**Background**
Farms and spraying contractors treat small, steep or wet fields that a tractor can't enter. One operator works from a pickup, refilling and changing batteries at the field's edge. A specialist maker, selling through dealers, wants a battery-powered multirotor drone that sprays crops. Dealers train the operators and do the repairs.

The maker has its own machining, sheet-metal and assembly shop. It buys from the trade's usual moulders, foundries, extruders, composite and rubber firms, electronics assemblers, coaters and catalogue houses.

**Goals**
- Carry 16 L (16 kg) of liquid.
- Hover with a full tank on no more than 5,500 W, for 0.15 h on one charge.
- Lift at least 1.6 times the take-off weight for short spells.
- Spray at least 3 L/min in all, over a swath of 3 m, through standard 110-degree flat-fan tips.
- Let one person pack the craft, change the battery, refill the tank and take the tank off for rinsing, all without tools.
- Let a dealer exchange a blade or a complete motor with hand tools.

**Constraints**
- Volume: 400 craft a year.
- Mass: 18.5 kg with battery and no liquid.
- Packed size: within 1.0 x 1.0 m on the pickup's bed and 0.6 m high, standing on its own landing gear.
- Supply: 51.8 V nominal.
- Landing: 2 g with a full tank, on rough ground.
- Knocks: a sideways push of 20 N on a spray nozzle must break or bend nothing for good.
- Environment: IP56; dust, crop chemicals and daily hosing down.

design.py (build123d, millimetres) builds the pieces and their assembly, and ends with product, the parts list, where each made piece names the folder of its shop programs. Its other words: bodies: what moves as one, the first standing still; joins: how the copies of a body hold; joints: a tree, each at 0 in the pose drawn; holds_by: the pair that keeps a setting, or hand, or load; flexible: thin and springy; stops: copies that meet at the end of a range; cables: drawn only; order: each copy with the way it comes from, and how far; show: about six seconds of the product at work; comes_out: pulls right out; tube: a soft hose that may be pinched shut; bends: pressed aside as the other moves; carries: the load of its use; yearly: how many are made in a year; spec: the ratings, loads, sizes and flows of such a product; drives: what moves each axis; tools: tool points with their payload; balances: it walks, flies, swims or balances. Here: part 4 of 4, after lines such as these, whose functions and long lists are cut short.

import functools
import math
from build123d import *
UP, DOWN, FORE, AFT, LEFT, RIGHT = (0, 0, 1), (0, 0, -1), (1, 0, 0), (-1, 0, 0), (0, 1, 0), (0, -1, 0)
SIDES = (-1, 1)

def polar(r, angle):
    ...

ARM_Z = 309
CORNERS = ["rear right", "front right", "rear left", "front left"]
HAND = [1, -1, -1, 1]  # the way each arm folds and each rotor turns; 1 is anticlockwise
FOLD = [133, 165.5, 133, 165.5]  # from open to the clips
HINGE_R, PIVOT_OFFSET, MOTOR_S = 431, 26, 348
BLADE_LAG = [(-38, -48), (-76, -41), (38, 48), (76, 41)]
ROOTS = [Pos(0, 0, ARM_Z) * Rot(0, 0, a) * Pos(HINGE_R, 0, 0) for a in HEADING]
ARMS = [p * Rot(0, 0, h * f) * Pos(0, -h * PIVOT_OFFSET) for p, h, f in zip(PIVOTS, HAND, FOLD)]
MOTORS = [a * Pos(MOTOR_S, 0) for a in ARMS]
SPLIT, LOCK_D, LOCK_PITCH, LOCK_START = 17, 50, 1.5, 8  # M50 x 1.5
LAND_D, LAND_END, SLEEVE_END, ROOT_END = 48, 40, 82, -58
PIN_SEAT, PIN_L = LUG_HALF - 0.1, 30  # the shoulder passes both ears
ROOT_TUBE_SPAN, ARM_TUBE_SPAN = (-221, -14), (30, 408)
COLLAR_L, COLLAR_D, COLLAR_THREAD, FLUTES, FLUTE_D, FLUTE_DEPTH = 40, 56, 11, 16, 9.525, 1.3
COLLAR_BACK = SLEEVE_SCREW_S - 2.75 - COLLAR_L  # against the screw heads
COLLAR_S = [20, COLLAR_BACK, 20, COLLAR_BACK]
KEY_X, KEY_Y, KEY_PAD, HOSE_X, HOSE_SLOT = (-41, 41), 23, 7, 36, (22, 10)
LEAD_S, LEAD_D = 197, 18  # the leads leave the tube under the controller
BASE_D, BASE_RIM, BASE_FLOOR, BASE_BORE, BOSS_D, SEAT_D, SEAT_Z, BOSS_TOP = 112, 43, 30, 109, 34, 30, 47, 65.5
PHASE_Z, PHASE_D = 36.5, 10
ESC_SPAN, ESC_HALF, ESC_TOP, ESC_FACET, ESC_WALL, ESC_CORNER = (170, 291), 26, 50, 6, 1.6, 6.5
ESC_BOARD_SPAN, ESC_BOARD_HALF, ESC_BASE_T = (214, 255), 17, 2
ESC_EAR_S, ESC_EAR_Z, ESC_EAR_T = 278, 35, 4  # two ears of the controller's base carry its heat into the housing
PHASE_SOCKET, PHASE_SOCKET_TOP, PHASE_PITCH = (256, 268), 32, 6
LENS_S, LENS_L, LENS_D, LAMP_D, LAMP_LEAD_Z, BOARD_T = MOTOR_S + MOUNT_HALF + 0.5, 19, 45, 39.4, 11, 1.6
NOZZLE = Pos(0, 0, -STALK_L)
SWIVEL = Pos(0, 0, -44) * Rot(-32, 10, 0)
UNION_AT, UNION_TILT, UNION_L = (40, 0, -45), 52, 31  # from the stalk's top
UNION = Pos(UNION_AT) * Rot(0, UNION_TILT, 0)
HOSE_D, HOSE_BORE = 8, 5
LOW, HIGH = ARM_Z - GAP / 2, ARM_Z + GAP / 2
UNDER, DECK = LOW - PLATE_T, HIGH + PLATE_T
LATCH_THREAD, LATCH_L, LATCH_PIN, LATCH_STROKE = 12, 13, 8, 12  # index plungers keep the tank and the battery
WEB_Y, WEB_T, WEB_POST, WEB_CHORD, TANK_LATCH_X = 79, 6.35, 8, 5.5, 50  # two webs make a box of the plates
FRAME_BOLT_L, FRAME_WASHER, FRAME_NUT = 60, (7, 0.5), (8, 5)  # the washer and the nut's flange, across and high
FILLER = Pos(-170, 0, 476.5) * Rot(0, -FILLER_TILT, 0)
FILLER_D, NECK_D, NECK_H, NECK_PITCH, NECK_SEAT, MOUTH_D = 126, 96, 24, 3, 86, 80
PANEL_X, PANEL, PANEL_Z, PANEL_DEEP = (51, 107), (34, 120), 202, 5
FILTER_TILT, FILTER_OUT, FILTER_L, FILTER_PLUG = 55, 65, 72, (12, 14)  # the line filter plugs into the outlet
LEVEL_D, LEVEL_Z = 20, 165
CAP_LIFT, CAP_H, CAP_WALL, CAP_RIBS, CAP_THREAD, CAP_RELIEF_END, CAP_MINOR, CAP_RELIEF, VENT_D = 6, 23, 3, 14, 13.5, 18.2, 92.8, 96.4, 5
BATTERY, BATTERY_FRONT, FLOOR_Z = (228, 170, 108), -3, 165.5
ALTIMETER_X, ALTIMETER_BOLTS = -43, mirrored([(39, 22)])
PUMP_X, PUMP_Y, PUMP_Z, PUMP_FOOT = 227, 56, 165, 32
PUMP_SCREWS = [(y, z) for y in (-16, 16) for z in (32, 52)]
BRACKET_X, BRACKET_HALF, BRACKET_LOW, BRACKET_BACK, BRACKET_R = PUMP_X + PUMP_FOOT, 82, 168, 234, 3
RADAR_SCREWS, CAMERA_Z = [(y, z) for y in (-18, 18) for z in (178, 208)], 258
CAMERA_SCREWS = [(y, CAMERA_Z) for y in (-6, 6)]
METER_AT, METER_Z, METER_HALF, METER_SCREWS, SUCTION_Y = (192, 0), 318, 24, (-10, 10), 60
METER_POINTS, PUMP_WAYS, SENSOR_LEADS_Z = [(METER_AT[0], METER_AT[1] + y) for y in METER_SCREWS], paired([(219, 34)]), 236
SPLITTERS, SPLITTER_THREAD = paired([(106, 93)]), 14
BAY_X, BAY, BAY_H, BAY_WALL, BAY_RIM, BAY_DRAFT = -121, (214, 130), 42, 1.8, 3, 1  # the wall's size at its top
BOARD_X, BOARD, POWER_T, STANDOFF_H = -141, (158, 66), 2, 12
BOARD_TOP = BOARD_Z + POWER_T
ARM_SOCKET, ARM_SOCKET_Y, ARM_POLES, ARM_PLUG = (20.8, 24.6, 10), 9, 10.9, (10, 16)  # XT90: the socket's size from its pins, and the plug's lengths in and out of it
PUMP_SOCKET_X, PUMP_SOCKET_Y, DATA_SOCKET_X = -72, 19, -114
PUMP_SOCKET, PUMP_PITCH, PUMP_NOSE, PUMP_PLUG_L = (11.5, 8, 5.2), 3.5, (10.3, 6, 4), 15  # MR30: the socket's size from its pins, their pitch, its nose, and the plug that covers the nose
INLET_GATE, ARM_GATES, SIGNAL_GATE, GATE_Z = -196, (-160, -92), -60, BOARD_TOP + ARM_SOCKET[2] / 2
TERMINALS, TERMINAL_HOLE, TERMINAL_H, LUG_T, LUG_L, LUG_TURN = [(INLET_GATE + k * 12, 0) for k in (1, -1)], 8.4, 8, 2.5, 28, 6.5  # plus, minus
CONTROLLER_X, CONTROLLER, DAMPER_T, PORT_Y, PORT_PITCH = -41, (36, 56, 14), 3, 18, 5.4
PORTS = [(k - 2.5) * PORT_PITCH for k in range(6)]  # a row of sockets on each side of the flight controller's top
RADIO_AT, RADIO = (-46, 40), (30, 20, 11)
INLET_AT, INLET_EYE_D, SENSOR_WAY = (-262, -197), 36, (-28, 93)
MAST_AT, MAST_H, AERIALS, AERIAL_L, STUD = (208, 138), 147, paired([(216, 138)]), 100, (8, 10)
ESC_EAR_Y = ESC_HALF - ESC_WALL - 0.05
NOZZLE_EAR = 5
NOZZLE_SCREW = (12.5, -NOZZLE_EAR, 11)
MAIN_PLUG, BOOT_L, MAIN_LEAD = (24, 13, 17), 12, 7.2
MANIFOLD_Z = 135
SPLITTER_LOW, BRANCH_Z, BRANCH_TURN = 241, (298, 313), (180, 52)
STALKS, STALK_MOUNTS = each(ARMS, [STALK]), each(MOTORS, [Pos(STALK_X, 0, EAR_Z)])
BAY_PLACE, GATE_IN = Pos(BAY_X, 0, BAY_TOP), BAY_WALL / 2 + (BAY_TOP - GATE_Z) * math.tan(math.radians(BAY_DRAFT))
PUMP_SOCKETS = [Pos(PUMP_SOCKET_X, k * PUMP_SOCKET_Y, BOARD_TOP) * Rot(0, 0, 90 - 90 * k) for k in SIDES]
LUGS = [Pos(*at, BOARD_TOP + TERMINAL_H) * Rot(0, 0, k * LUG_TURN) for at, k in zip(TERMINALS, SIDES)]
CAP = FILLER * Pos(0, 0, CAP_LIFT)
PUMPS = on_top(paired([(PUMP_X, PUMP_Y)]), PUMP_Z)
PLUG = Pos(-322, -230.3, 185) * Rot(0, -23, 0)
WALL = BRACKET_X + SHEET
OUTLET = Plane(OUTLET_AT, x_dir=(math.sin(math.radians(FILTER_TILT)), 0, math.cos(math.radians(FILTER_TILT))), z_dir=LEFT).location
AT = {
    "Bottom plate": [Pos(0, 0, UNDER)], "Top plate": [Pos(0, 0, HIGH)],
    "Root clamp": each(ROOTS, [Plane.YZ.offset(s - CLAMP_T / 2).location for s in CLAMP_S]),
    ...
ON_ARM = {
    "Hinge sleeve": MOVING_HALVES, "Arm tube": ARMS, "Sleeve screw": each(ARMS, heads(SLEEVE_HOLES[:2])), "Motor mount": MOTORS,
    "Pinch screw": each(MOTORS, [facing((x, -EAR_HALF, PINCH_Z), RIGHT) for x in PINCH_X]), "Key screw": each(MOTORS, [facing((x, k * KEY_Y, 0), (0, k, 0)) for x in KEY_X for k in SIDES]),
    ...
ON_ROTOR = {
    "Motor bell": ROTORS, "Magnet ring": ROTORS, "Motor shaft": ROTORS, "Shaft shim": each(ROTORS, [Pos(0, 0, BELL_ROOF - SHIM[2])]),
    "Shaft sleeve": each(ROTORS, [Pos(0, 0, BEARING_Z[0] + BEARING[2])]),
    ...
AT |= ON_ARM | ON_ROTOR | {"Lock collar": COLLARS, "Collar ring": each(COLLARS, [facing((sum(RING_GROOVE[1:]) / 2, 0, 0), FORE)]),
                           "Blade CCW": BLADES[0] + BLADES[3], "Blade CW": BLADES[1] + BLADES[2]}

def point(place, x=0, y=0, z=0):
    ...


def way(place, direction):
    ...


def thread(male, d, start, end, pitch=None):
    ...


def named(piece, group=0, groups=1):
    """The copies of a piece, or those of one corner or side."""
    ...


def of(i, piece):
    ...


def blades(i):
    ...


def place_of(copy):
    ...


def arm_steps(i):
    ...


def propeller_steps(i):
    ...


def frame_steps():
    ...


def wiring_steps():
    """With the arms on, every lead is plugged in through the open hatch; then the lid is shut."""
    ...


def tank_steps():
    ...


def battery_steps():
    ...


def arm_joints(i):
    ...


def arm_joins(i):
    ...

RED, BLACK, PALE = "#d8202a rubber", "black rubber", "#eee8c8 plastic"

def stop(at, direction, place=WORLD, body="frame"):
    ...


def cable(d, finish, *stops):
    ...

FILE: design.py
def through_hinge(i, aside, z):
    """From the root tube's inner end, round the pivot, to just past the sleeve."""
    arm = f"{CORNERS[i]} arm"
    lane = -aside * HAND[i]
    return [stop((ROOT_TUBE_SPAN[0] + 4, lane, z), FORE, ROOTS[i]), stop((-6, lane, z), FORE, ROOTS[i]), stop((6, lane, z), FORE, ARMS[i], arm), stop((SLEEVE_END, lane, z), FORE, ARMS[i], arm)]


def gate(x, side, aside=0, up=0):
    """Outward through a grommet of the bay."""
    return stop((x + aside, side * (BAY[1] / 2 - GATE_IN), GATE_Z + up), (0, side, 0))


def port(number, side, direction=UP):
    return stop((CONTROLLER_X + PORTS[number], side * PORT_Y, LOW + DAMPER_T + CONTROLLER[2]), direction)


def radio_port(number):
    return stop((RADIO_AT[0] + PORTS[number + 1], RADIO_AT[1], LOW + RADIO[2]), UP)


def from_controller(number, side, aside, up):
    """From a socket of the flight controller, in an arch, out through the signal grommet."""
    x, shift = CONTROLLER_X + PORTS[number], SIGNAL_GATE + aside - CONTROLLER_X - PORTS[number]
    return [port(number, side), stop((x + 0.35 * shift, side * 31, GATE_Z + 10), (shift / 32, side, 0)), gate(SIGNAL_GATE, side, aside, up)]


def past_sump(side, start, y, z, end=125):
    """Forward under the top plate, outside the web, over the tank's latch and the splitter."""
    return [stop((x, side * y, HIGH - z), FORE) for x in (start, end)]


def arm_cables(i):
    arm, front, side = f"{CORNERS[i]} arm", i % 2, SIDES[i // 2]
    on = lambda at, direction, place=ARMS[i]: stop(at, direction, place, arm)
    cables, x = [], ARM_GATES[front]
    for d, finish, lane, k in ((4.5, RED, (3, -3.5), side), (4.5, BLACK, (8, -2), -side), (2.5, PALE, (9.5, 2.5), 0)):
        pole = k * ARM_POLES / 2
        start = ([stop((x + pole, side * (ARM_SOCKET_Y + ARM_SOCKET[1] + ARM_PLUG[1]), GATE_Z), (0, side, 0)), gate(x, side, pole)] if k else
                 [port(1 - front, side), *[stop((u, side * 24, GATE_Z + 15 - 4 * front), AFT) for u in (CONTROLLER_X - 26, x + 16)], stop((x, side * 40, GATE_Z + 11), (0, side, -0.2)), gate(x, side, up=6)])
        run = past_sump(side, -55, 100.5 - 4 * k, 6, 112) if front else [stop((x + 8 + pole, side * 92, GATE_Z), (0.5, side, 0)), stop((x + 19 + 0.6 * pole, side * 120, GATE_Z), (0, side, 0))]
        cables.append(cable(d, finish, *start, *run, *through_hinge(i, *lane), on((LEAD_S - 30, 4.8 * k, 3), FORE), on((LEAD_S - 0.7, 4.6 * k, 19.5), (1, 0, 1.9)), on((ESC_BOARD_SPAN[0], 4.8 * k, 32), (1, 0, 0.2))))
    for k, (y, z) in zip((0, -1, 1), [polar(2.05, 90 + 120 * n) for n in range(3)]):
        cables.append(cable(3.5, BLACK, on((PHASE_SOCKET[1], k * PHASE_PITCH, PHASE_Z), FORE), on((ESC_SPAN[1] - 3, y, PHASE_Z + z), FORE), on((-BASE_BORE / 2 + 3, y, PHASE_Z + z), FORE, MOTORS[i]),
                            on((-39, 2 * y, SEAT_Z - 3.5), (1, 0, 1.2), MOTORS[i])))
    cables.append(cable(1.8, RED, on((ESC_BOARD_SPAN[0], 0, 31), AFT), on((LEAD_S + 4, 0, 20), DOWN), on((LEAD_S + 15, 0, LAMP_LEAD_Z), FORE), on((ARM_TUBE_SPAN[1], 0, LAMP_LEAD_Z), FORE)))
    branch = Pos(*SPLITTERS[i // 2], BRANCH_Z[front]) * Rot(0, 0, side * BRANCH_TURN[front])
    run = [] if front else [stop((TANK_LATCH_X, side * 96, LOW + 5), (-1, 0.1 * side, 0)), stop((-10, side * 103, LOW + 7), AFT), stop((-75, side * 103, LOW + 7), AFT)]
    cables.append(cable(HOSE_D, "clear", stop((20, 0, 0), FORE, branch), *run, *through_hinge(i, 3, 4.8), on((LEAD_S - 30, 0, -7), FORE), on((MOTOR_S - 4, 0, -2), FORE), on((MOTOR_S + HOSE_X, 0, -19), (1, 0, -0.75)),
                        on((MOTOR_S + HOSE_X + 29, 0, -50), DOWN), on((0, 0, UNION_L + 3.5), DOWN, STALKS[i] * UNION)))
    return cables


def supply_cables():
    long = MAIN_PLUG[2]
    cables = [cable(12, BLACK, stop((BATTERY_FRONT - BATTERY[0] - 8, -60, 222), AFT), stop((-280, -120, 234), (-0.5, -1, 0.05)), stop((-319, -198, 226), (-0.6, -1, -0.3)), stop((0, 0, long), (-0.4, -0.5, -1), PLUG)),
              cable(1.5, BLACK, stop((0, 5, -long - BOOT_L), DOWN, PLUG), stop((0, 0, 38), DOWN, AT["Plug cover"][0]))]
    for finish, k, lug in zip((RED, BLACK), (1, -1), LUGS):
        cables.append(cable(MAIN_LEAD, finish, stop((-4 * k, 0, -long - BOOT_L), (0.5, -0.5, -1), PLUG), stop((-288, -241, 149 - 3.8 * k), (1, -0.2, 0.2)), stop((-268 + 3.8 * k, -234, 176), (0.3, 0.35, 1)),
                            stop((INLET_AT[0] + 4.2 * k, INLET_AT[1], UNDER), (0, 0.15, 1)), stop((-260 + 4.2 * k, -165, ARM_Z + 2), (0.1, 1, 0)), stop((-228 + 3 * k, -114 - 3 * k, ARM_Z), (1, 0.8, 0)),
                            stop((INLET_GATE + 4.6 * k, GATE_IN - BAY[1] / 2, GATE_Z), LEFT), stop((0, -LUG_L, 3.5), LEFT, lug)))
    cables.append(cable(3.5, RED, stop((DATA_SOCKET_X, 0, BOARD_TOP + 8), UP), stop((DATA_SOCKET_X + 14, -2, GATE_Z + 17), (1, -0.1, 0)),
                        stop((CONTROLLER_X + PORTS[2] - 16, 8 - PORT_Y, GATE_Z + 16), (1, -0.4, 0)), port(2, -1, DOWN)))
    return cables


def signal_cables():
    def to_nose(side, y, z):
        return past_sump(side, -34, y, z, 184) + [stop((208, side * (y - 14), HIGH - z - 8), (0.4, -side, -0.3))]

    def to_sensor(side, z):
        """Down through the bottom plate, and forward through the pump bracket."""
        return to_nose(side, 86, 7) + [stop((PUMP_WAYS[0][0] + 3, side * 31, LOW), DOWN), *[stop((x, side * 1.4, SENSOR_LEADS_Z), FORE) for x in (BRACKET_X - 4, WALL + 2)], stop((WALL + 11, side * 3, z), (0, 0, side))]

    def from_radio(number, aside, up):
        x = RADIO_AT[0] + PORTS[number + 1]
        return [radio_port(number), stop((x - 4, RADIO_AT[1] + 9, GATE_Z + 1), (-0.4, 1, 0)), gate(SIGNAL_GATE, 1, aside, up)]

    across_bay = [radio_port(2), stop((-47, 16, GATE_Z + 18), (-0.15, -1, 0)), stop((-57, -30, GATE_Z + 18), (-0.1, -1, -0.1)), gate(SIGNAL_GATE, -1, -1, 6)]
    cables = [cable(2.5, PALE, radio_port(3), stop((-41, 28, GATE_Z + 7), (-0.25, -1, 0)), port(2, 1, DOWN)),
              cable(2.5, BLACK, *from_controller(3, -1, 3, 4), *to_sensor(-1, 221)),  # radar
              cable(2.5, BLACK, *from_radio(1, 3, -1), *to_sensor(1, CAMERA_Z - 10)),  # camera
              cable(2.5, BLACK, *from_controller(4, -1, 6, 2), *to_nose(-1, 86, 4), stop((220, -22, METER_Z), LEFT), stop((METER_AT[0] + 13, METER_AT[1], METER_Z), (-1, 0.6, 0))),
              cable(2.5, BLACK, *from_controller(3, 1, 0, 6), *past_sump(1, -34, 93, 2), stop((178, 105, HIGH - 12), (1, 0.8, -0.4)), stop((200, 128, HIGH - 20), (0.8, 1, 0)), stop((*MAST_AT, DECK - STUD[1]), UP))]
    for side, start, aerial, socket, pump_way in zip(SIDES, (across_bay, from_radio(0, -1, 0)), AERIALS, PUMP_SOCKETS, PUMP_WAYS):
        cables.append(cable(2.5, BLACK, *start, *past_sump(side, -34, 90, 2), stop((196, side * 116, ARM_Z + 8), (1, side, -0.3)), stop((*aerial, UNDER + STUD[1]), DOWN)))
        cables.append(cable(4, BLACK, stop((0, PUMP_SOCKET[1] + PUMP_PLUG_L, PUMP_SOCKET[2] / 2), LEFT, socket), gate(SIGNAL_GATE, side, -6.5, -2), *past_sump(side, -34, 91, 7, 184),
                            stop((208, side * WEB_Y, ARM_Z + 6), (0.4, -side, -0.3)), stop((*pump_way, LOW), (0, 0.1 * side, -1)), stop((PUMP_X - 8, side * (PUMP_Y - 12), PUMP_Z + 103), (0, 0.4 * side, -1))))
    down = [[*from_controller(number, 1, 4.5 + 1.5 * k, 3), stop((-45, 85 - 1.5 * k, GATE_Z), (1, 0.7, -0.3)), *[stop((SENSOR_WAY[0] + 1.4 * k, SENSOR_WAY[1], z), DOWN) for z in (LOW + 2, UNDER - 4)]]
            for number, k in ((4, -1), (5, 1))]
    cables.append(cable(2.5, BLACK, *down[0], stop((-26, 104, 172), DOWN), stop((-14, 80, 152), (0.6, -1, 0)), stop((3, 14, 152), RIGHT), stop((ALTIMETER_X + 34, 0, 152), AFT)))
    cables.append(cable(2.5, BLACK, *down[1], stop((-8, 103, 254), (1, 0, -0.5)), stop((42, 76, 226), (0.6, -0.6, -1)), stop((0, PANEL_DEEP / 2, LEVEL_D), DOWN, AT["Level sensor"][0])))
    return cables


def hoses():
    """The sump's dish -> outlet -> line filter -> flow meter -> both pumps -> a splitter on each side -> the arms"""
    meter, x = Pos(*METER_AT, METER_Z), METER_AT[0]
    cables = [cable(10, "clear", stop((FILTER_L, 0, FILTER_OUT), FORE, OUTLET), stop((178, 72, 205), (0.25, -0.15, 1)), stop((x, SUCTION_Y, UNDER), UP), stop((0, METER_HALF, 0), RIGHT, meter)),
              cable(10, "clear", stop((0, -METER_HALF, 0), RIGHT, meter), stop((x, -SUCTION_Y, UNDER), DOWN), stop((170, -60, 140), DOWN), stop((204, -25, 88), (1, 0.9, 0)),
                    stop((PUMP_X + 7, 0, MANIFOLD_Z - 16), UP))]
    for side, pump_place, (x, y) in zip(SIDES, PUMPS, SPLITTERS):
        cables.append(cable(HOSE_D, "clear", stop((-7, side * 33, 19), AFT, pump_place), stop((155, side * 92, 181), AFT), stop((x, y, SPLITTER_LOW - 4), UP)))
    return cables


SIDE_NAMES = ("Right", "Left")
PLUNGERS = {"battery latch": ("Latch body-1", "Latch knob-1"), **{f"{s.lower()} latch": (f"Tank latch body-{k + 1}", f"Tank latch knob-{k + 1}") for k, s in enumerate(SIDE_NAMES)}}
product = {
    "name": "16 L folding crop-spraying quadcopter",
    "yearly": 400,
    "pieces": {
        "Bottom plate": {"folder": "bottom_plate", "material": "aluminium 6061-T6", "finish": "black anodised"},
        "Top plate": {"folder": "top_plate", "material": "aluminium 6061-T6", "finish": "black anodised"},
        "Root tube": {"bought": "roll-wrapped 3K carbon fibre tube 40 x 37, 207 long, chamfered and drilled", "finish": "#232325 plastic", "material": "carbon fibre", "grams": 58},
        "Root clamp": {"folder": "root_clamp", "material": "aluminium 5052-H32", "finish": "black anodised"},
        "Clamp key": {"bought": "ISO4026 M3x5", "finish": "stainless steel", "material": "stainless steel 304"},
        "Hinge root": {"folder": "hinge_root", "material": "aluminium 6061-T6", "finish": "black anodised", "threads": [thread(True, LOCK_D, (LOCK_START, 0, 0), (SPLIT, 0, 0), LOCK_PITCH)]},
        "Root screw": {"bought": "ISO7380 M3x4", "finish": "stainless steel", "material": "stainless steel 304"},
        "Pivot pin": {"bought": "ISO 7379 shoulder screw 5 x 30, M4, A2", "finish": "stainless steel", "material": "stainless steel 304", "grams": 7, "threads": [thread(True, 4, (0, 0, -PIN_L), (0, 0, -PIN_L - 8))]},
        "Pivot nut": {"bought": "ISO10511 M4", "finish": "stainless steel", "material": "stainless steel 304"},
        "Frame post": {"folder": "frame_post", "material": "aluminium 6061-T6", "finish": "black anodised"},
        "Frame web": {"folder": "frame_web", "material": "aluminium 5052-H32", "finish": "black anodised"},
        "Rear stay": {"folder": "rear_stay", "material": "aluminium 5052-H32", "finish": "black anodised"},
        "Front stay": {"folder": "front_stay", "material": "aluminium 5052-H32", "finish": "black anodised"},
        "Arm clip": {"bought": "spring tool clip for 36 to 42 mm tube, plastic coated", "finish": "black plastic", "material": "spring steel", "grams": 13, "flexible": True},
        "Clip screw": {"bought": "ISO7380 M4x6", "finish": "stainless steel", "material": "stainless steel 304"},
        "Frame bolt": {"bought": "socket cap screw M3 x 60 with captive washer, A2", "finish": "blackened steel", "material": "stainless steel 304", "grams": 3.7, "threads": [thread(True, 3, (0, 0, 18 - FRAME_BOLT_L), (0, 0, FRAME_WASHER[1] - FRAME_BOLT_L))]},
        "Frame nut": {"bought": "DIN 6926 flanged lock nut M3, A2", "finish": "stainless steel", "material": "stainless steel 304", "grams": 0.7, "threads": [thread(False, 3, (0, 0, 0), (0, 0, FRAME_NUT[1]))]},
        "Top screw": {"bought": "ISO7380 M4x10", "finish": "stainless steel", "material": "stainless steel 304"},
        "Bottom screw": {"bought": "ISO7380 M4x10", "finish": "blackened steel", "material": "stainless steel 304"},
        "Top web screw": {"bought": "ISO7380 M3x8", "finish": "stainless steel", "material": "stainless steel 304"},
        "Bottom web screw": {"bought": "ISO7380 M3x8", "finish": "blackened steel", "material": "stainless steel 304"},
        "Right skid": {"folder": "right_skid", "material": "aluminium 6061-T6", "finish": "#1c1c1c paint"},
        "Left skid": {"folder": "left_skid", "material": "aluminium 6061-T6", "finish": "#1c1c1c paint"},
        "Skid foot": {"folder": "skid_foot", "material": "rubber EPDM", "finish": "#2c2c2c rubber"},
        "Leg socket": {"folder": "leg_socket", "material": "aluminium 6061-T6", "finish": "black anodised"},
        "Leg bolt": {"bought": "ISO7380 M4x35", "finish": "blackened steel", "material": "stainless steel 304"},
        "Leg nut": {"bought": "ISO10511 M4", "finish": "stainless steel", "material": "stainless steel 304"},
        "Leg spacer": {"folder": "leg_spacer", "material": "aluminium 6061-T6", "finish": "black anodised"},
        "Socket screw": {"bought": "ISO4762 M4x60", "finish": "blackened steel", "material": "stainless steel 304"},
        "Cradle floor": {"folder": "cradle_floor", "material": "aluminium 5052-H32", "finish": "black anodised"},
        "Cradle post": {"folder": "cradle_post", "material": "aluminium 6061-T6", "finish": "black anodised"},
        "Cradle rail": {"folder": "cradle_rail", "material": "aluminium 5052-H32", "finish": "black anodised"},
        "Cradle hanger": {"folder": "cradle_hanger", "material": "aluminium 5052-H32", "finish": "black anodised"},
        "Cradle sill": {"folder": "cradle_sill", "material": "aluminium 6061-T6", "finish": "black anodised"},
        "Floor screw": {"bought": "ISO7380 M4x10", "finish": "blackened steel", "material": "stainless steel 304"},
        "Cradle screw": {"bought": "ISO7380 M4x10", "finish": "blackened steel", "material": "stainless steel 304"},
        "Rail washer": {"bought": "DIN 988 shim ring 3 x 6 x 1, A2", "finish": "stainless steel", "material": "stainless steel 304", "grams": 0.2},
        "Rail screw": {"bought": "ISO7380 M3x12", "finish": "stainless steel", "material": "stainless steel 304"},
        "Sill screw": {"bought": "ISO7380 M4x16", "finish": "blackened steel", "material": "stainless steel 304"},
        "Latch body": {"bought": "spring index plunger without rest position, M12 x 1.5, 8 mm pin, 12 mm stroke", "finish": "blackened steel", "material": "stainless steel 303", "grams": 9, "threads": [thread(True, LATCH_THREAD, (0, 0, 0), (0, 0, LATCH_L))]},
        "Latch knob": {"bought": "spring index plunger without rest position, M12 x 1.5, 8 mm pin, 12 mm stroke", "finish": "black plastic", "material": "stainless steel 303", "grams": 15},
        "Battery strip": {"bought": "self-adhesive nylon glide strip 8 x 2, 210 long", "finish": "black plastic", "material": "PA6", "grams": 4},
        "Rail liner": {"bought": "self-adhesive nylon glide strip 25 x 1, 218 long", "finish": "black plastic", "material": "PA6", "grams": 6},
        "Battery stop": {"bought": "self-adhesive firm foam strip 15 x 8 with glide face, 60 long, one end skived", "finish": "black foam", "material": "foam", "grams": 1.4},
        "Battery": {"bought": "14S lithium battery pack 51.8 V 20 Ah 25C with 200 A time-delay fuse, protection board, thermistor and latch eye", "finish": "#d6d8da paint", "material": "aluminium 5052-H32", "grams": 6450},
        "Battery plug": {"bought": "anti-spark plug, two 8 mm contacts, 200 A, 400 A peak", "finish": "#f2d22e plastic", "material": "PA6", "grams": 16},
        "Craft plug": {"bought": "anti-spark socket with precharge resistor and boot, two 8 mm contacts, 200 A, 400 A peak", "finish": "#f2d22e plastic", "material": "PA6", "grams": 12},
        "Plug boot": {"bought": "anti-spark socket with precharge resistor and boot, two 8 mm contacts, 200 A, 400 A peak", "finish": "black plastic", "material": "PA6", "grams": 3},
        "Cable tie": {"bought": "nylon cable tie 2.5 x 150", "finish": "black plastic", "material": "PA6", "grams": 0.4},
        "Plug cover": {"bought": "dust cover for the socket, on a lanyard", "finish": "black plastic", "material": "TPE", "grams": 4},
        "Altimeter": {"bought": "24 GHz height radar 12 V 2 W, IP67", "finish": "black plastic", "material": "ASA", "grams": 85},
        "Altimeter screw": {"bought": "ISO10642 M3x12", "finish": "stainless steel", "material": "stainless steel 304"},
        "Altimeter nut": {"bought": "ISO10511 M3", "finish": "stainless steel", "material": "stainless steel 304"},
        "Pump bracket": {"folder": "pump_bracket", "material": "aluminium 5052-H32", "finish": "black anodised"},
        "Bracket bolt": {"bought": "ISO7380 M4x12", "finish": "blackened steel", "material": "stainless steel 304"},
        "Bracket nut": {"bought": "ISO10511 M4", "finish": "stainless steel", "material": "stainless steel 304"},
        "Right pump": {"bought": "brushless motor 52 V 60 W with pulse input, diaphragm pump head and 3.5 bar bypass valve, 5 L/min, IP67, right outlet", "finish": "black plastic", "material": "PA6-GF30", "grams": 300, "threads": [thread(False, 4, (PUMP_FOOT, y, z), (PUMP_FOOT - 8, y, z)) for y, z in PUMP_SCREWS]},
        "Right pump rotor": {"bought": "brushless motor 52 V 60 W with pulse input, diaphragm pump head and 3.5 bar bypass valve, 5 L/min, IP67, right outlet", "finish": "steel", "material": "stainless steel 420", "grams": 88},
        "Left pump": {"bought": "brushless motor 52 V 60 W with pulse input, diaphragm pump head and 3.5 bar bypass valve, 5 L/min, IP67, left outlet", "finish": "black plastic", "material": "PA6-GF30", "grams": 300, "threads": [thread(False, 4, (PUMP_FOOT, y, z), (PUMP_FOOT - 8, y, z)) for y, z in PUMP_SCREWS]},
        "Left pump rotor": {"bought": "brushless motor 52 V 60 W with pulse input, diaphragm pump head and 3.5 bar bypass valve, 5 L/min, IP67, left outlet", "finish": "steel", "material": "stainless steel 420", "grams": 88},
        "Pump screw": {"bought": "ISO7380 M4x8", "finish": "blackened steel", "material": "stainless steel 304"},
        "Manifold": {"bought": "PU hose 10 x 7 with a push-in tee", "finish": "clear", "material": "TPU", "grams": 16},
        "Radar": {"bought": "24 GHz obstacle radar 12 V 2 W, IP67", "finish": "black plastic", "material": "ASA", "grams": 90, "threads": [thread(False, 3, (0, y, z), (8, y, z)) for y, z in RADAR_SCREWS]},
        "Camera": {"bought": "FPV camera 12 V 1 W, IP67", "finish": "black plastic", "material": "ASA", "grams": 14, "threads": [thread(False, 3, (0, y, z), (8, y, z)) for y, z in CAMERA_SCREWS]},

        "Sensor screw": {"bought": "ISO7380 M3x8", "finish": "blackened steel", "material": "stainless steel 304"},
        "Flow meter": {"bought": "turbine flow meter 0.5 to 8 L/min, 5 V", "finish": "black plastic", "material": "acetal (POM)", "grams": 40, "threads": [thread(False, 3, (0, y, LOW), (0, y, LOW + 8)) for y in METER_SCREWS]},
        "Meter screw": {"bought": "ISO7380 M3x8", "finish": "blackened steel", "material": "stainless steel 304"},
        "Splitter stem": {"bought": "push-in bulkhead stem 8 mm, M14 x 1", "finish": "black plastic", "material": "acetal (POM)", "grams": 12, "threads": [thread(True, SPLITTER_THREAD, (0, 0, UNDER), (0, 0, LOW + 6), 1)]},
        "Splitter collet": {"bought": "push-in bulkhead stem 8 mm, M14 x 1", "finish": "#2458d8 plastic", "material": "acetal (POM)", "grams": 1},
        "Right splitter": {"bought": "push-in double swivel elbow 8 mm, M14 x 1 female", "finish": "black plastic", "material": "acetal (POM)", "grams": 12, "threads": [thread(False, SPLITTER_THREAD, (0, 0, LOW), (0, 0, LOW + 7), 1)]},
        "Left splitter": {"bought": "push-in double swivel elbow 8 mm, M14 x 1 female", "finish": "black plastic", "material": "acetal (POM)", "grams": 12, "threads": [thread(False, SPLITTER_THREAD, (0, 0, LOW), (0, 0, LOW + 7), 1)]},
        "Standoff": {"bought": "hexagon standoff M3 x 12, tapped through", "finish": "aluminium", "material": "aluminium 6061-T6", "grams": 0.5, "threads": [thread(False, 3, (0, 0, 0), (0, 0, STANDOFF_H))]},
        "Standoff screw": {"bought": "ISO7380 M3x8", "finish": "blackened steel", "material": "stainless steel 304"},
        "Power board": {"folder": "power_board", "material": "FR4", "finish": "green"},
        "Board screw": {"bought": "ISO7380 M3x6", "finish": "stainless steel", "material": "stainless steel 304"},
        "Terminal": {"bought": "solder-in terminal bush M6, 300 A", "finish": "brass", "material": "brass", "grams": 7, "threads": [thread(False, 6, (0, 0, TERMINAL_H), (0, 0, -3))]},
        "Lug": {"bought": "crimp lug 16 mm2, M6, with sleeved barrel", "finish": "copper", "material": "copper", "grams": 8},
        "Lug screw": {"bought": "ISO7380 M6x10", "finish": "stainless steel", "material": "stainless steel 304"},
        "Arm socket": {"bought": "XT90PW board socket, 90 A", "finish": "#f2d22e plastic", "material": "PA6", "grams": 8},
        "Arm plug": {"bought": "XT90 plug, 90 A", "finish": "#f2d22e plastic", "material": "PA6", "grams": 7},
        "Pump socket": {"bought": "MR30PW board socket, three poles, 15 A", "finish": "#f2d22e plastic", "material": "PA6", "grams": 1.5},
        "Pump plug": {"bought": "MR30 plug, three poles, 15 A", "finish": "#f2d22e plastic", "material": "PA6", "grams": 1.3},
        "Damper pad": {"bought": "self-adhesive damping foam pad 36 x 56 x 3", "finish": "grey foam", "material": "foam", "grams": 1},
        "Flight controller": {"bought": "spraying flight controller 12 V 3 W with gyros, barometer, two supply inputs, battery monitor and pump outputs", "finish": "dark grey paint", "material": "aluminium 6061-T6", "grams": 60},
        "Receiver": {"bought": "2.4 GHz radio air unit for control, telemetry and video, 12 V 3 W", "finish": "dark grey paint", "material": "aluminium 6061-T6", "grams": 16},
        "Bay wall": {"folder": "bay_wall", "material": "ABS", "finish": "black plastic"},
        "Bay insert": {"bought": "INSERT M3x4"},
        "Bay vent": {"bought": "snap-in membrane vent 10 mm, for walls of 1.5 to 2, IP67", "finish": "black rubber", "material": "silicone", "grams": 0.7},
        "Bay seal": {"folder": "bay_seal", "material": "foam", "finish": "black foam"},
        "Bay cover": {"folder": "bay_cover", "material": "aluminium 5052-H32", "finish": "black anodised"},
        "Bay screw": {"bought": "ISO7380 M3x5", "finish": "blackened steel", "material": "stainless steel 304"},
        "Grommet": {"bought": "slit rubber membrane grommet 19 x 25, for walls of 1.5 to 2", "finish": "black rubber", "material": "rubber EPDM", "grams": 2.6},
        "Inlet grommet": {"bought": "rubber grommet 19 x 25", "finish": "black rubber", "material": "rubber EPDM", "grams": 2.4},
        "Plate grommet": {"bought": "rubber grommet 14 x 19", "finish": "black rubber", "material": "rubber EPDM", "grams": 1.5},
        "Sensor grommet": {"bought": "rubber grommet 6 x 10", "finish": "black rubber", "material": "rubber EPDM", "grams": 0.7},
        "Bracket grommet": {"bought": "rubber grommet 6 x 10", "finish": "black rubber", "material": "rubber EPDM", "grams": 0.7},
        "Antenna": {"bought": "satellite antenna with compass 5 V 0.5 W, on a mast with hollow M8 stud", "finish": "black plastic", "material": "ASA", "grams": 46, "threads": [thread(True, STUD[0], (0, 0, 0), (0, 0, -STUD[1]))]},
        "Mast nut": {"bought": "ISO4035 M8", "finish": "stainless steel", "material": "stainless steel 304"},
        "Aerial": {"bought": "2.4 GHz whip aerial, 100 long, on an M8 bulkhead stud", "finish": "black plastic", "material": "ASA", "grams": 9, "threads": [thread(True, STUD[0], (0, 0, 0), (0, 0, STUD[1]))]},
        "Aerial nut": {"bought": "ISO4035 M8", "finish": "stainless steel", "material": "stainless steel 304"},
        "Tank pad": {"bought": "FOOT 20x3", "finish": "black rubber"},
        "Tank": {"folder": "tank", "material": "HDPE", "finish": "#f0121e plastic"},
        "Filler neck": {"folder": "filler_neck", "material": "HDPE", "finish": "#f0121e plastic", "threads": [thread(True, NECK_D, (0, 0, CAP_LIFT), (0, 0, NECK_H), NECK_PITCH)]},
        "Tank latch body": {"bought": "spring index plunger with rest position, M12 x 1.5, 8 mm pin, 12 mm stroke", "finish": "blackened steel", "material": "stainless steel 303", "grams": 9, "threads": [thread(True, LATCH_THREAD, (0, 0, 0), (0, 0, LATCH_L))]},
        "Tank latch knob": {"bought": "spring index plunger with rest position, M12 x 1.5, 8 mm pin, 12 mm stroke", "finish": "black plastic", "material": "stainless steel 303", "grams": 15},
        "Outlet seal": {"bought": "tank bushing 14 x 19", "finish": "black rubber", "material": "rubber EPDM", "grams": 1.6},
        "Outlet": {"bought": "self-closing quick coupling with 14 mm tank barb", "finish": "black plastic", "material": "PP", "grams": 9},
        "Line filter": {"bought": "line filter, 50 mesh, with coupling plug and 10 mm push-in socket", "finish": "black plastic", "material": "PP", "grams": 17},
        "Level sensor": {"bought": "capacitive level sensor 5 V in a spin-weld case with socket, IP67", "finish": "black plastic", "material": "HDPE", "grams": 5},
        "Strainer": {"bought": "filler strainer basket 80 mm", "finish": "white plastic", "material": "PP", "grams": 12},
        "Filler cap": {"folder": "filler_cap", "material": "PP", "finish": "#101010 plastic", "threads": [thread(False, NECK_D, (0, 0, 0), (0, 0, CAP_THREAD), NECK_PITCH)]},
        "Cap seal": {"folder": "cap_seal", "material": "rubber EPDM", "finish": "black rubber"},
        "Vent valve": {"bought": "silicone umbrella vent valve 18 mm", "finish": "black rubber", "material": "silicone", "grams": 0.3},
        "Hinge sleeve": {"folder": "hinge_sleeve", "material": "aluminium 6061-T6", "finish": "black anodised"},
        "Lock collar": {"folder": "lock_collar", "material": "aluminium 6061-T6", "finish": "black anodised", "threads": [thread(False, LOCK_D, (0, 0, 0), (COLLAR_THREAD, 0, 0), LOCK_PITCH)]},
        "Collar ring": {"bought": "ORING 44x1.5", "finish": "black rubber", "material": "rubber NBR"},
        "Arm tube": {"bought": "roll-wrapped 3K carbon fibre tube 40 x 37, 378 long, chamfered, drilled and slotted", "finish": "#2e2e30 plastic", "material": "carbon fibre", "grams": 105},
        "Sleeve screw": {"bought": "ISO4762 M3x4", "finish": "stainless steel", "material": "stainless steel 304"},
        "Lead sleeve": {"bought": "silicone sleeving 16 mm, cut to length", "finish": "black rubber", "material": "silicone", "grams": 0.3},
        "Phase sleeve": {"bought": "silicone sleeving 8 mm, cut to length", "finish": "black rubber", "material": "silicone", "grams": 0.3},
        "Motor mount": {"folder": "motor_mount", "material": "aluminium 6063-T6", "finish": "black anodised"},
        "Pinch screw": {"bought": "ISO4762 M3x16", "finish": "blackened steel", "material": "stainless steel 304"},
        "Key screw": {"bought": "ISO7380 M3x5", "finish": "stainless steel", "material": "stainless steel 304"},
        "Motor base": {"folder": "motor_base", "material": "aluminium 6061-T6", "finish": "black anodised"},
        "Stator": {"bought": "frameless outer-rotor brushless motor 100 x 15, 110 rpm/V, 52 V, 2000 W rated, 3600 W peak", "finish": "steel", "material": "electrical steel M270-35A", "grams": 215},
        "Winding": {"bought": "frameless outer-rotor brushless motor 100 x 15, 110 rpm/V, 52 V, 2000 W rated, 3600 W peak", "finish": "copper", "material": "copper", "grams": 115},
        "Magnet ring": {"bought": "frameless outer-rotor brushless motor 100 x 15, 110 rpm/V, 52 V, 2000 W rated, 3600 W peak", "finish": "steel", "material": "mild steel S235", "grams": 115},
        "Bearing outer ring": {"bought": "BEARING 6901"},
        "Bearing inner ring": {"bought": "BEARING 6901"},
        "Bearing spacer": {"folder": "bearing_spacer", "material": "aluminium 6061-T6", "finish": "aluminium"},
        "Preload spring": {"bought": "bearing wave spring 20.6 x 23.6, 2.5 high when free, 45 N at 1", "finish": "stainless steel", "material": "stainless steel 304", "grams": 0.3},
        "Inboard motor screw": {"bought": "ISO4762 M4x10", "finish": "blackened steel", "material": "stainless steel 304"},
        "Outboard motor screw": {"bought": "ISO4762 M4x8", "finish": "blackened steel", "material": "stainless steel 304"},
        "Motor bell": {"folder": "motor_bell", "material": "aluminium 6061-T6", "finish": "black anodised"},
        "Motor shaft": {"folder": "motor_shaft", "material": "stainless steel 303", "finish": "stainless steel"},
        "Shaft shim": {"folder": "shaft_shim", "material": "stainless steel 303", "finish": "stainless steel"},
        "Shaft sleeve": {"folder": "shaft_sleeve", "material": "aluminium 6061-T6", "finish": "aluminium"},
        "Shaft keeper": {"bought": "thick body washer 5.5 x 15 x 1.5, A2, 200 HV", "finish": "stainless steel", "material": "stainless steel 304", "grams": 1.6},
        "Keeper screw": {"bought": "ISO7380 M5x10", "finish": "stainless steel", "material": "stainless steel 304"},
        "Fan cover": {"folder": "fan_cover", "material": "PA6-GF30", "finish": "black plastic"},
        "Hub base": {"folder": "hub_base", "material": "aluminium 6061-T6", "finish": "black anodised"},
        "Hub cap": {"folder": "hub_cap", "material": "aluminium 5052-H32", "finish": "black anodised"},
        "Hub screw": {"bought": "ISO7380 M3x30", "finish": "blackened steel", "material": "stainless steel 304"},
        "Blade bush": {"folder": "blade_bush", "material": "stainless steel 303", "finish": "stainless steel"},
        "Lower blade washer": {"bought": "nylon friction washer 8.2 x 22 x 1", "finish": "black plastic", "material": "PA6", "grams": 0.4},
        "Upper blade washer": {"bought": "nylon friction washer 8.2 x 22 x 1", "finish": "black plastic", "material": "PA6", "grams": 0.4},
        "Wave spring": {"bought": "wave spring 8.4 x 16, 1.8 high when free, 30 N at 0.7", "finish": "stainless steel", "material": "stainless steel 304", "grams": 0.3},
        "Blade screw": {"bought": "ISO7380 M5x20", "finish": "stainless steel", "material": "stainless steel 304"},
        "Blade CCW": {"folder": "blade_ccw", "material": "PA6-GF30", "finish": "#58585a plastic"},
        "Blade CW": {"folder": "blade_cw", "material": "PA6-GF30", "finish": "#58585a plastic"},
        "ESC tray": {"folder": "esc_tray", "material": "aluminium 5052-H32", "finish": "black anodised"},
        "ESC": {"bought": "potted speed controller 100 A, 6 to 14 cells, with telemetry, on an aluminium base, IP67", "finish": "dark green plastic", "material": "aluminium 6061-T6", "grams": 70, "threads": [thread(False, 3, (ESC_EAR_S, k * ESC_EAR_Y, ESC_EAR_Z), (ESC_EAR_S, k * (ESC_EAR_Y - ESC_EAR_T), ESC_EAR_Z)) for k in SIDES]},
        "ESC housing": {"folder": "esc_housing", "material": "aluminium 6061-T6", "finish": "black anodised"},
        "ESC screw": {"bought": "ISO7380 M3x8", "finish": "blackened steel", "material": "stainless steel 304"},
        "Housing screw": {"bought": "ISO7380 M3x6", "finish": "blackened steel", "material": "stainless steel 304"},
        "Phase plug": {"bought": "sealed three-pole angle plug, 75 A", "finish": "black plastic", "material": "PA6", "grams": 7},
        "ESC saddle": {"folder": "esc_saddle", "material": "aluminium 5052-H32", "finish": "black anodised"},
        "Saddle screw": {"bought": "ISO4762 M3x12", "finish": "stainless steel", "material": "stainless steel 304"},
        "Saddle nut": {"bought": "ISO10511 M3", "finish": "stainless steel", "material": "stainless steel 304"},
        "Lamp board": {"folder": "lamp_board", "material": "FR4", "finish": "white"},
        "Lamp lens": {"folder": "lamp_lens", "material": "PC", "finish": "#e6e6e6 plastic"},
        "Stalk mount": {"folder": "stalk_mount", "material": "PA6-GF30", "finish": "black plastic"},
        "Stalk screw": {"bought": "ISO4762 M3x10", "finish": "blackened steel", "material": "stainless steel 304"},
        "Stalk stub": {"folder": "stalk_stub", "material": "aluminium 6061-T6", "finish": "black anodised"},
        "Stalk tube": {"bought": "roll-wrapped 3K carbon fibre tube 16 x 14, 94 long, slotted", "finish": "#2e2e30 plastic", "material": "carbon fibre", "grams": 6.6},
        "Stalk gaiter": {"folder": "stalk_gaiter", "material": "rubber EPDM", "finish": "#2c2c2c rubber"},
        "Gaiter screw": {"bought": "ISO7380 M3x6", "finish": "stainless steel", "material": "stainless steel 304"},
        "Stalk hose": {"bought": "PU hose 8 x 5", "finish": "clear", "material": "TPU", "grams": 5, "tube": 8},
        "Union": {"bought": "push-in union 8 mm", "finish": "black plastic", "material": "acetal (POM)", "grams": 4},
        "Union collet": {"bought": "push-in union 8 mm", "finish": "#2458d8 plastic", "material": "acetal (POM)", "grams": 0.4},
        "Nozzle body": {"bought": "swivel nozzle body with anti-drip valve and tip strainer, for 16 mm tube", "finish": "black plastic", "material": "PP", "grams": 34, "threads": [thread(False, 3, (NOZZLE_SCREW[0], 0.6, NOZZLE_SCREW[2]), (NOZZLE_SCREW[0], NOZZLE_EAR, NOZZLE_SCREW[2]))]},
        "Nozzle screw": {"bought": "ISO4762 M3x10", "finish": "blackened steel", "material": "stainless steel 304"},
        "Nozzle cap": {"bought": "quarter-turn nozzle cap", "finish": "#e8281e plastic", "material": "acetal (POM)", "grams": 6},
        "Nozzle tip": {"bought": "flat-fan tip 110-02", "finish": "#f5e020 plastic", "material": "acetal (POM)", "grams": 1},
    },
    "bodies": {"frame": named("Bottom plate"),
               **{f"{c} arm": [n for piece in ON_ARM for n in of(i, piece)] for i, c in enumerate(CORNERS)},
               **{f"{c} collar": of(i, "Lock collar") + of(i, "Collar ring") for i, c in enumerate(CORNERS)},
               **{f"{c} rotor": [n for piece in ON_ROTOR for n in of(i, piece)] for i, c in enumerate(CORNERS)},
               **{f"{c} blade {k + 1}": [blades(i)[k]] for i, c in enumerate(CORNERS) for k in (0, 1)},
               **{f"{s.lower()} pump": named(s + " pump rotor") for s in SIDE_NAMES},
               **{name: [knob] for name, (_, knob) in PLUNGERS.items()},
               "cap": ["Filler cap-1", "Cap seal-1", "Vent valve-1"]},
    "joins": ([j for i in range(4) for j in arm_joins(i)] + [[f, f"{s} skid-1", "press"] for k, s in enumerate(SIDE_NAMES) for f in named("Skid foot", k, 2)]
              + [["Filler neck-1", "Tank-1", "weld"], ["Outlet seal-1", "Tank-1", "snap"], ["Outlet-1", "Outlet seal-1", "press"], ["Line filter-1", "Outlet-1", "snap"], ["Level sensor-1", "Tank-1", "weld"]]
              + [["Tank-1", n, "rests"] for n in named("Tank pad")]
              + [[n, "Top plate-1", "glue"] for n in named("Tank pad")]
              + [[n, "Cradle floor-1", "glue"] for n in named("Battery strip")] + [[n, "Bottom plate-1", "glue"] for n in named("Battery stop")]
              + [[liner, rail, "glue"] for liner, rail in zip(named("Rail liner"), named("Cradle rail"))]
              + [[n, "Bottom plate-1", "snap"] for n in named("Inlet grommet") + named("Plate grommet") + named("Sensor grommet")]
              + [[n, "Bay wall-1", "snap"] for n in named("Grommet") + named("Bay vent")] + [[n, "Bay wall-1", "press"] for n in named("Bay insert")] + [["Bay wall-1", "Bottom plate-1", "glue"]]
              + [[n, "Power board-1", "solder"] for n in named("Terminal") + named("Arm socket") + named("Pump socket")] + [["Manifold-1", f"{s} pump-1", "press"] for s in SIDE_NAMES]
              + [["Damper pad-1", "Bottom plate-1", "glue"], ["Flight controller-1", "Damper pad-1", "glue"], ["Receiver-1", "Bottom plate-1", "glue"], ["Vent valve-1", "Filler cap-1", "snap"],
                 ["Cap seal-1", "Filler cap-1", "press"], ["Strainer-1", "Filler neck-1", "rests"], ["Cable tie-1", "Craft plug-1", "tie"], ["Cable tie-1", "Right skid-1", "tie"],
                 ["Bracket grommet-1", "Pump bracket-1", "snap"]]
              # The plugs are held by their sprung contacts and are pulled by hand
              + [[plug, socket, "press"] for plug, socket in zip(named("Battery plug") + named("Arm plug") + named("Pump plug"), named("Craft plug") + named("Arm socket") + named("Pump socket"))]),
    "joints": ([j for i in range(4) for j in arm_joints(i)]
               + [{"name": f"{s.lower()} pump", "type": "hinge", "on": "frame", "moves": f"{s.lower()} pump", "at": point(AT[s + " pump rotor"][0], z=80), "axis": UP} for s in SIDE_NAMES]
               + [{"name": name, "type": "slide", "on": "frame", "moves": name, "at": point(place_of(body)), "axis": way(place_of(body), DOWN), "range": [0, LATCH_STROKE],
                   "holds_by": [body, knob]} for name, (body, knob) in PLUNGERS.items()]
               + [{"name": "cap", "type": "screw", "pitch": NECK_PITCH, "on": "frame", "moves": "cap", "at": point(CAP), "axis": way(FILLER, UP), "range": [0, (NECK_H - CAP_LIFT) * 360 / NECK_PITCH], "comes_out": True}]),
    "stops": ([{"joint": f"{c} fold", "at": FOLD[i], "between": [f"Hinge sleeve-{i + 1}", f"Hinge root-{i + 1}"]} for i, c in enumerate(CORNERS)]
              + [{"joint": f"{c} lock.slide", "at": COLLAR_S[i] - s, "between": [f"Lock collar-{i + 1}", of(i, piece)[0]]}
                 for i, c in enumerate(CORNERS) for s, piece in ((LOCK_START, "Hinge sleeve"), (COLLAR_BACK, "Sleeve screw"))]
              + [{"joint": f"{c} fold", "at": 0, "between": [f"Arm tube-{i + 1}", f"Arm clip-{i + 1}"]} for i, c in enumerate(CORNERS)]),
    "bends": [[clip, tube] for clip, tube in zip(named("Arm clip"), named("Arm tube"))],
    # At 4700 rpm and 6 N m a rotor lifts 170 N: 1.85 times its share of the craft with a full tank
    "drives": ([{"joint": f"{c} rotor", "by": [f"Stator-{i + 1}", f"Magnet ring-{i + 1}"], "rated": 4, "peak": 6, "speed": 28200, "brake": False} for i, c in enumerate(CORNERS)]
               + [{"joint": f"{s.lower()} pump", "by": [f"{s} pump-1", f"{s} pump rotor-1"], "rated": 0.16, "peak": 0.3, "speed": 21000, "brake": False} for s in SIDE_NAMES]),
    "tools": [{"on": "Tank-1", "at": [20, 0, 350], "payload_kg": 16}],
    "balances": True,
    "carries": [{"on": ["Tank-1"], "newtons": 160}],
    "cables": [c for i in range(4) for c in arm_cables(i)] + supply_cables() + signal_cables() + hoses(),
    # Every screw without a lock nut goes in with thread locker.
    "order": (frame_steps() + [s for i in (1, 3, 0, 2) for s in arm_steps(i)] + wiring_steps() + tank_steps() + [s for i in (1, 3, 0, 2) for s in propeller_steps(i)] + battery_steps()),
    "show": [{"move": {f"{CORNERS[i]} fold": FOLD[i] for i in (0, 2)}, "seconds": 1.2},
             {"move": {f"{CORNERS[i]} fold": FOLD[i] for i in (1, 3)}, "seconds": 1.2},
             {"move": {**{f"{c} lock.slide": COLLAR_S[i] - LOCK_START for i, c in enumerate(CORNERS)}, **{f"{c} lock.turn": (SPLIT - LOCK_START) * 360 / LOCK_PITCH for c in CORNERS},
                       **{f"{c} blade {k + 1}": -BLADE_LAG[i][k] for i, c in enumerate(CORNERS) for k in (0, 1)}}, "seconds": 1},
             {"light": True, "seconds": 0.3},
             {"move": {**{f"{c} rotor": 1800 for c in CORNERS}, "right pump": 1800, "left pump": 1800}, "seconds": 3, "steady": True}],
    "spec": {"grams": 18500, "volts": 51.8, "watts": 5500, "run_hours": 0.15, "ip": 56,
             "flows": [{"of": "water", "bar": 0, "in": point(FILLER, z=NECK_H - 4), "out": point(OUTLET, FILTER_L - 2, 0, FILTER_OUT), "bore": 6}]
             + [{"of": "water", "bar": 3.5, "in": point(s * UNION, z=16), "out": point(s * NOZZLE * SWIVEL, z=-53), "bore": 1.4} for s in STALKS]},
}
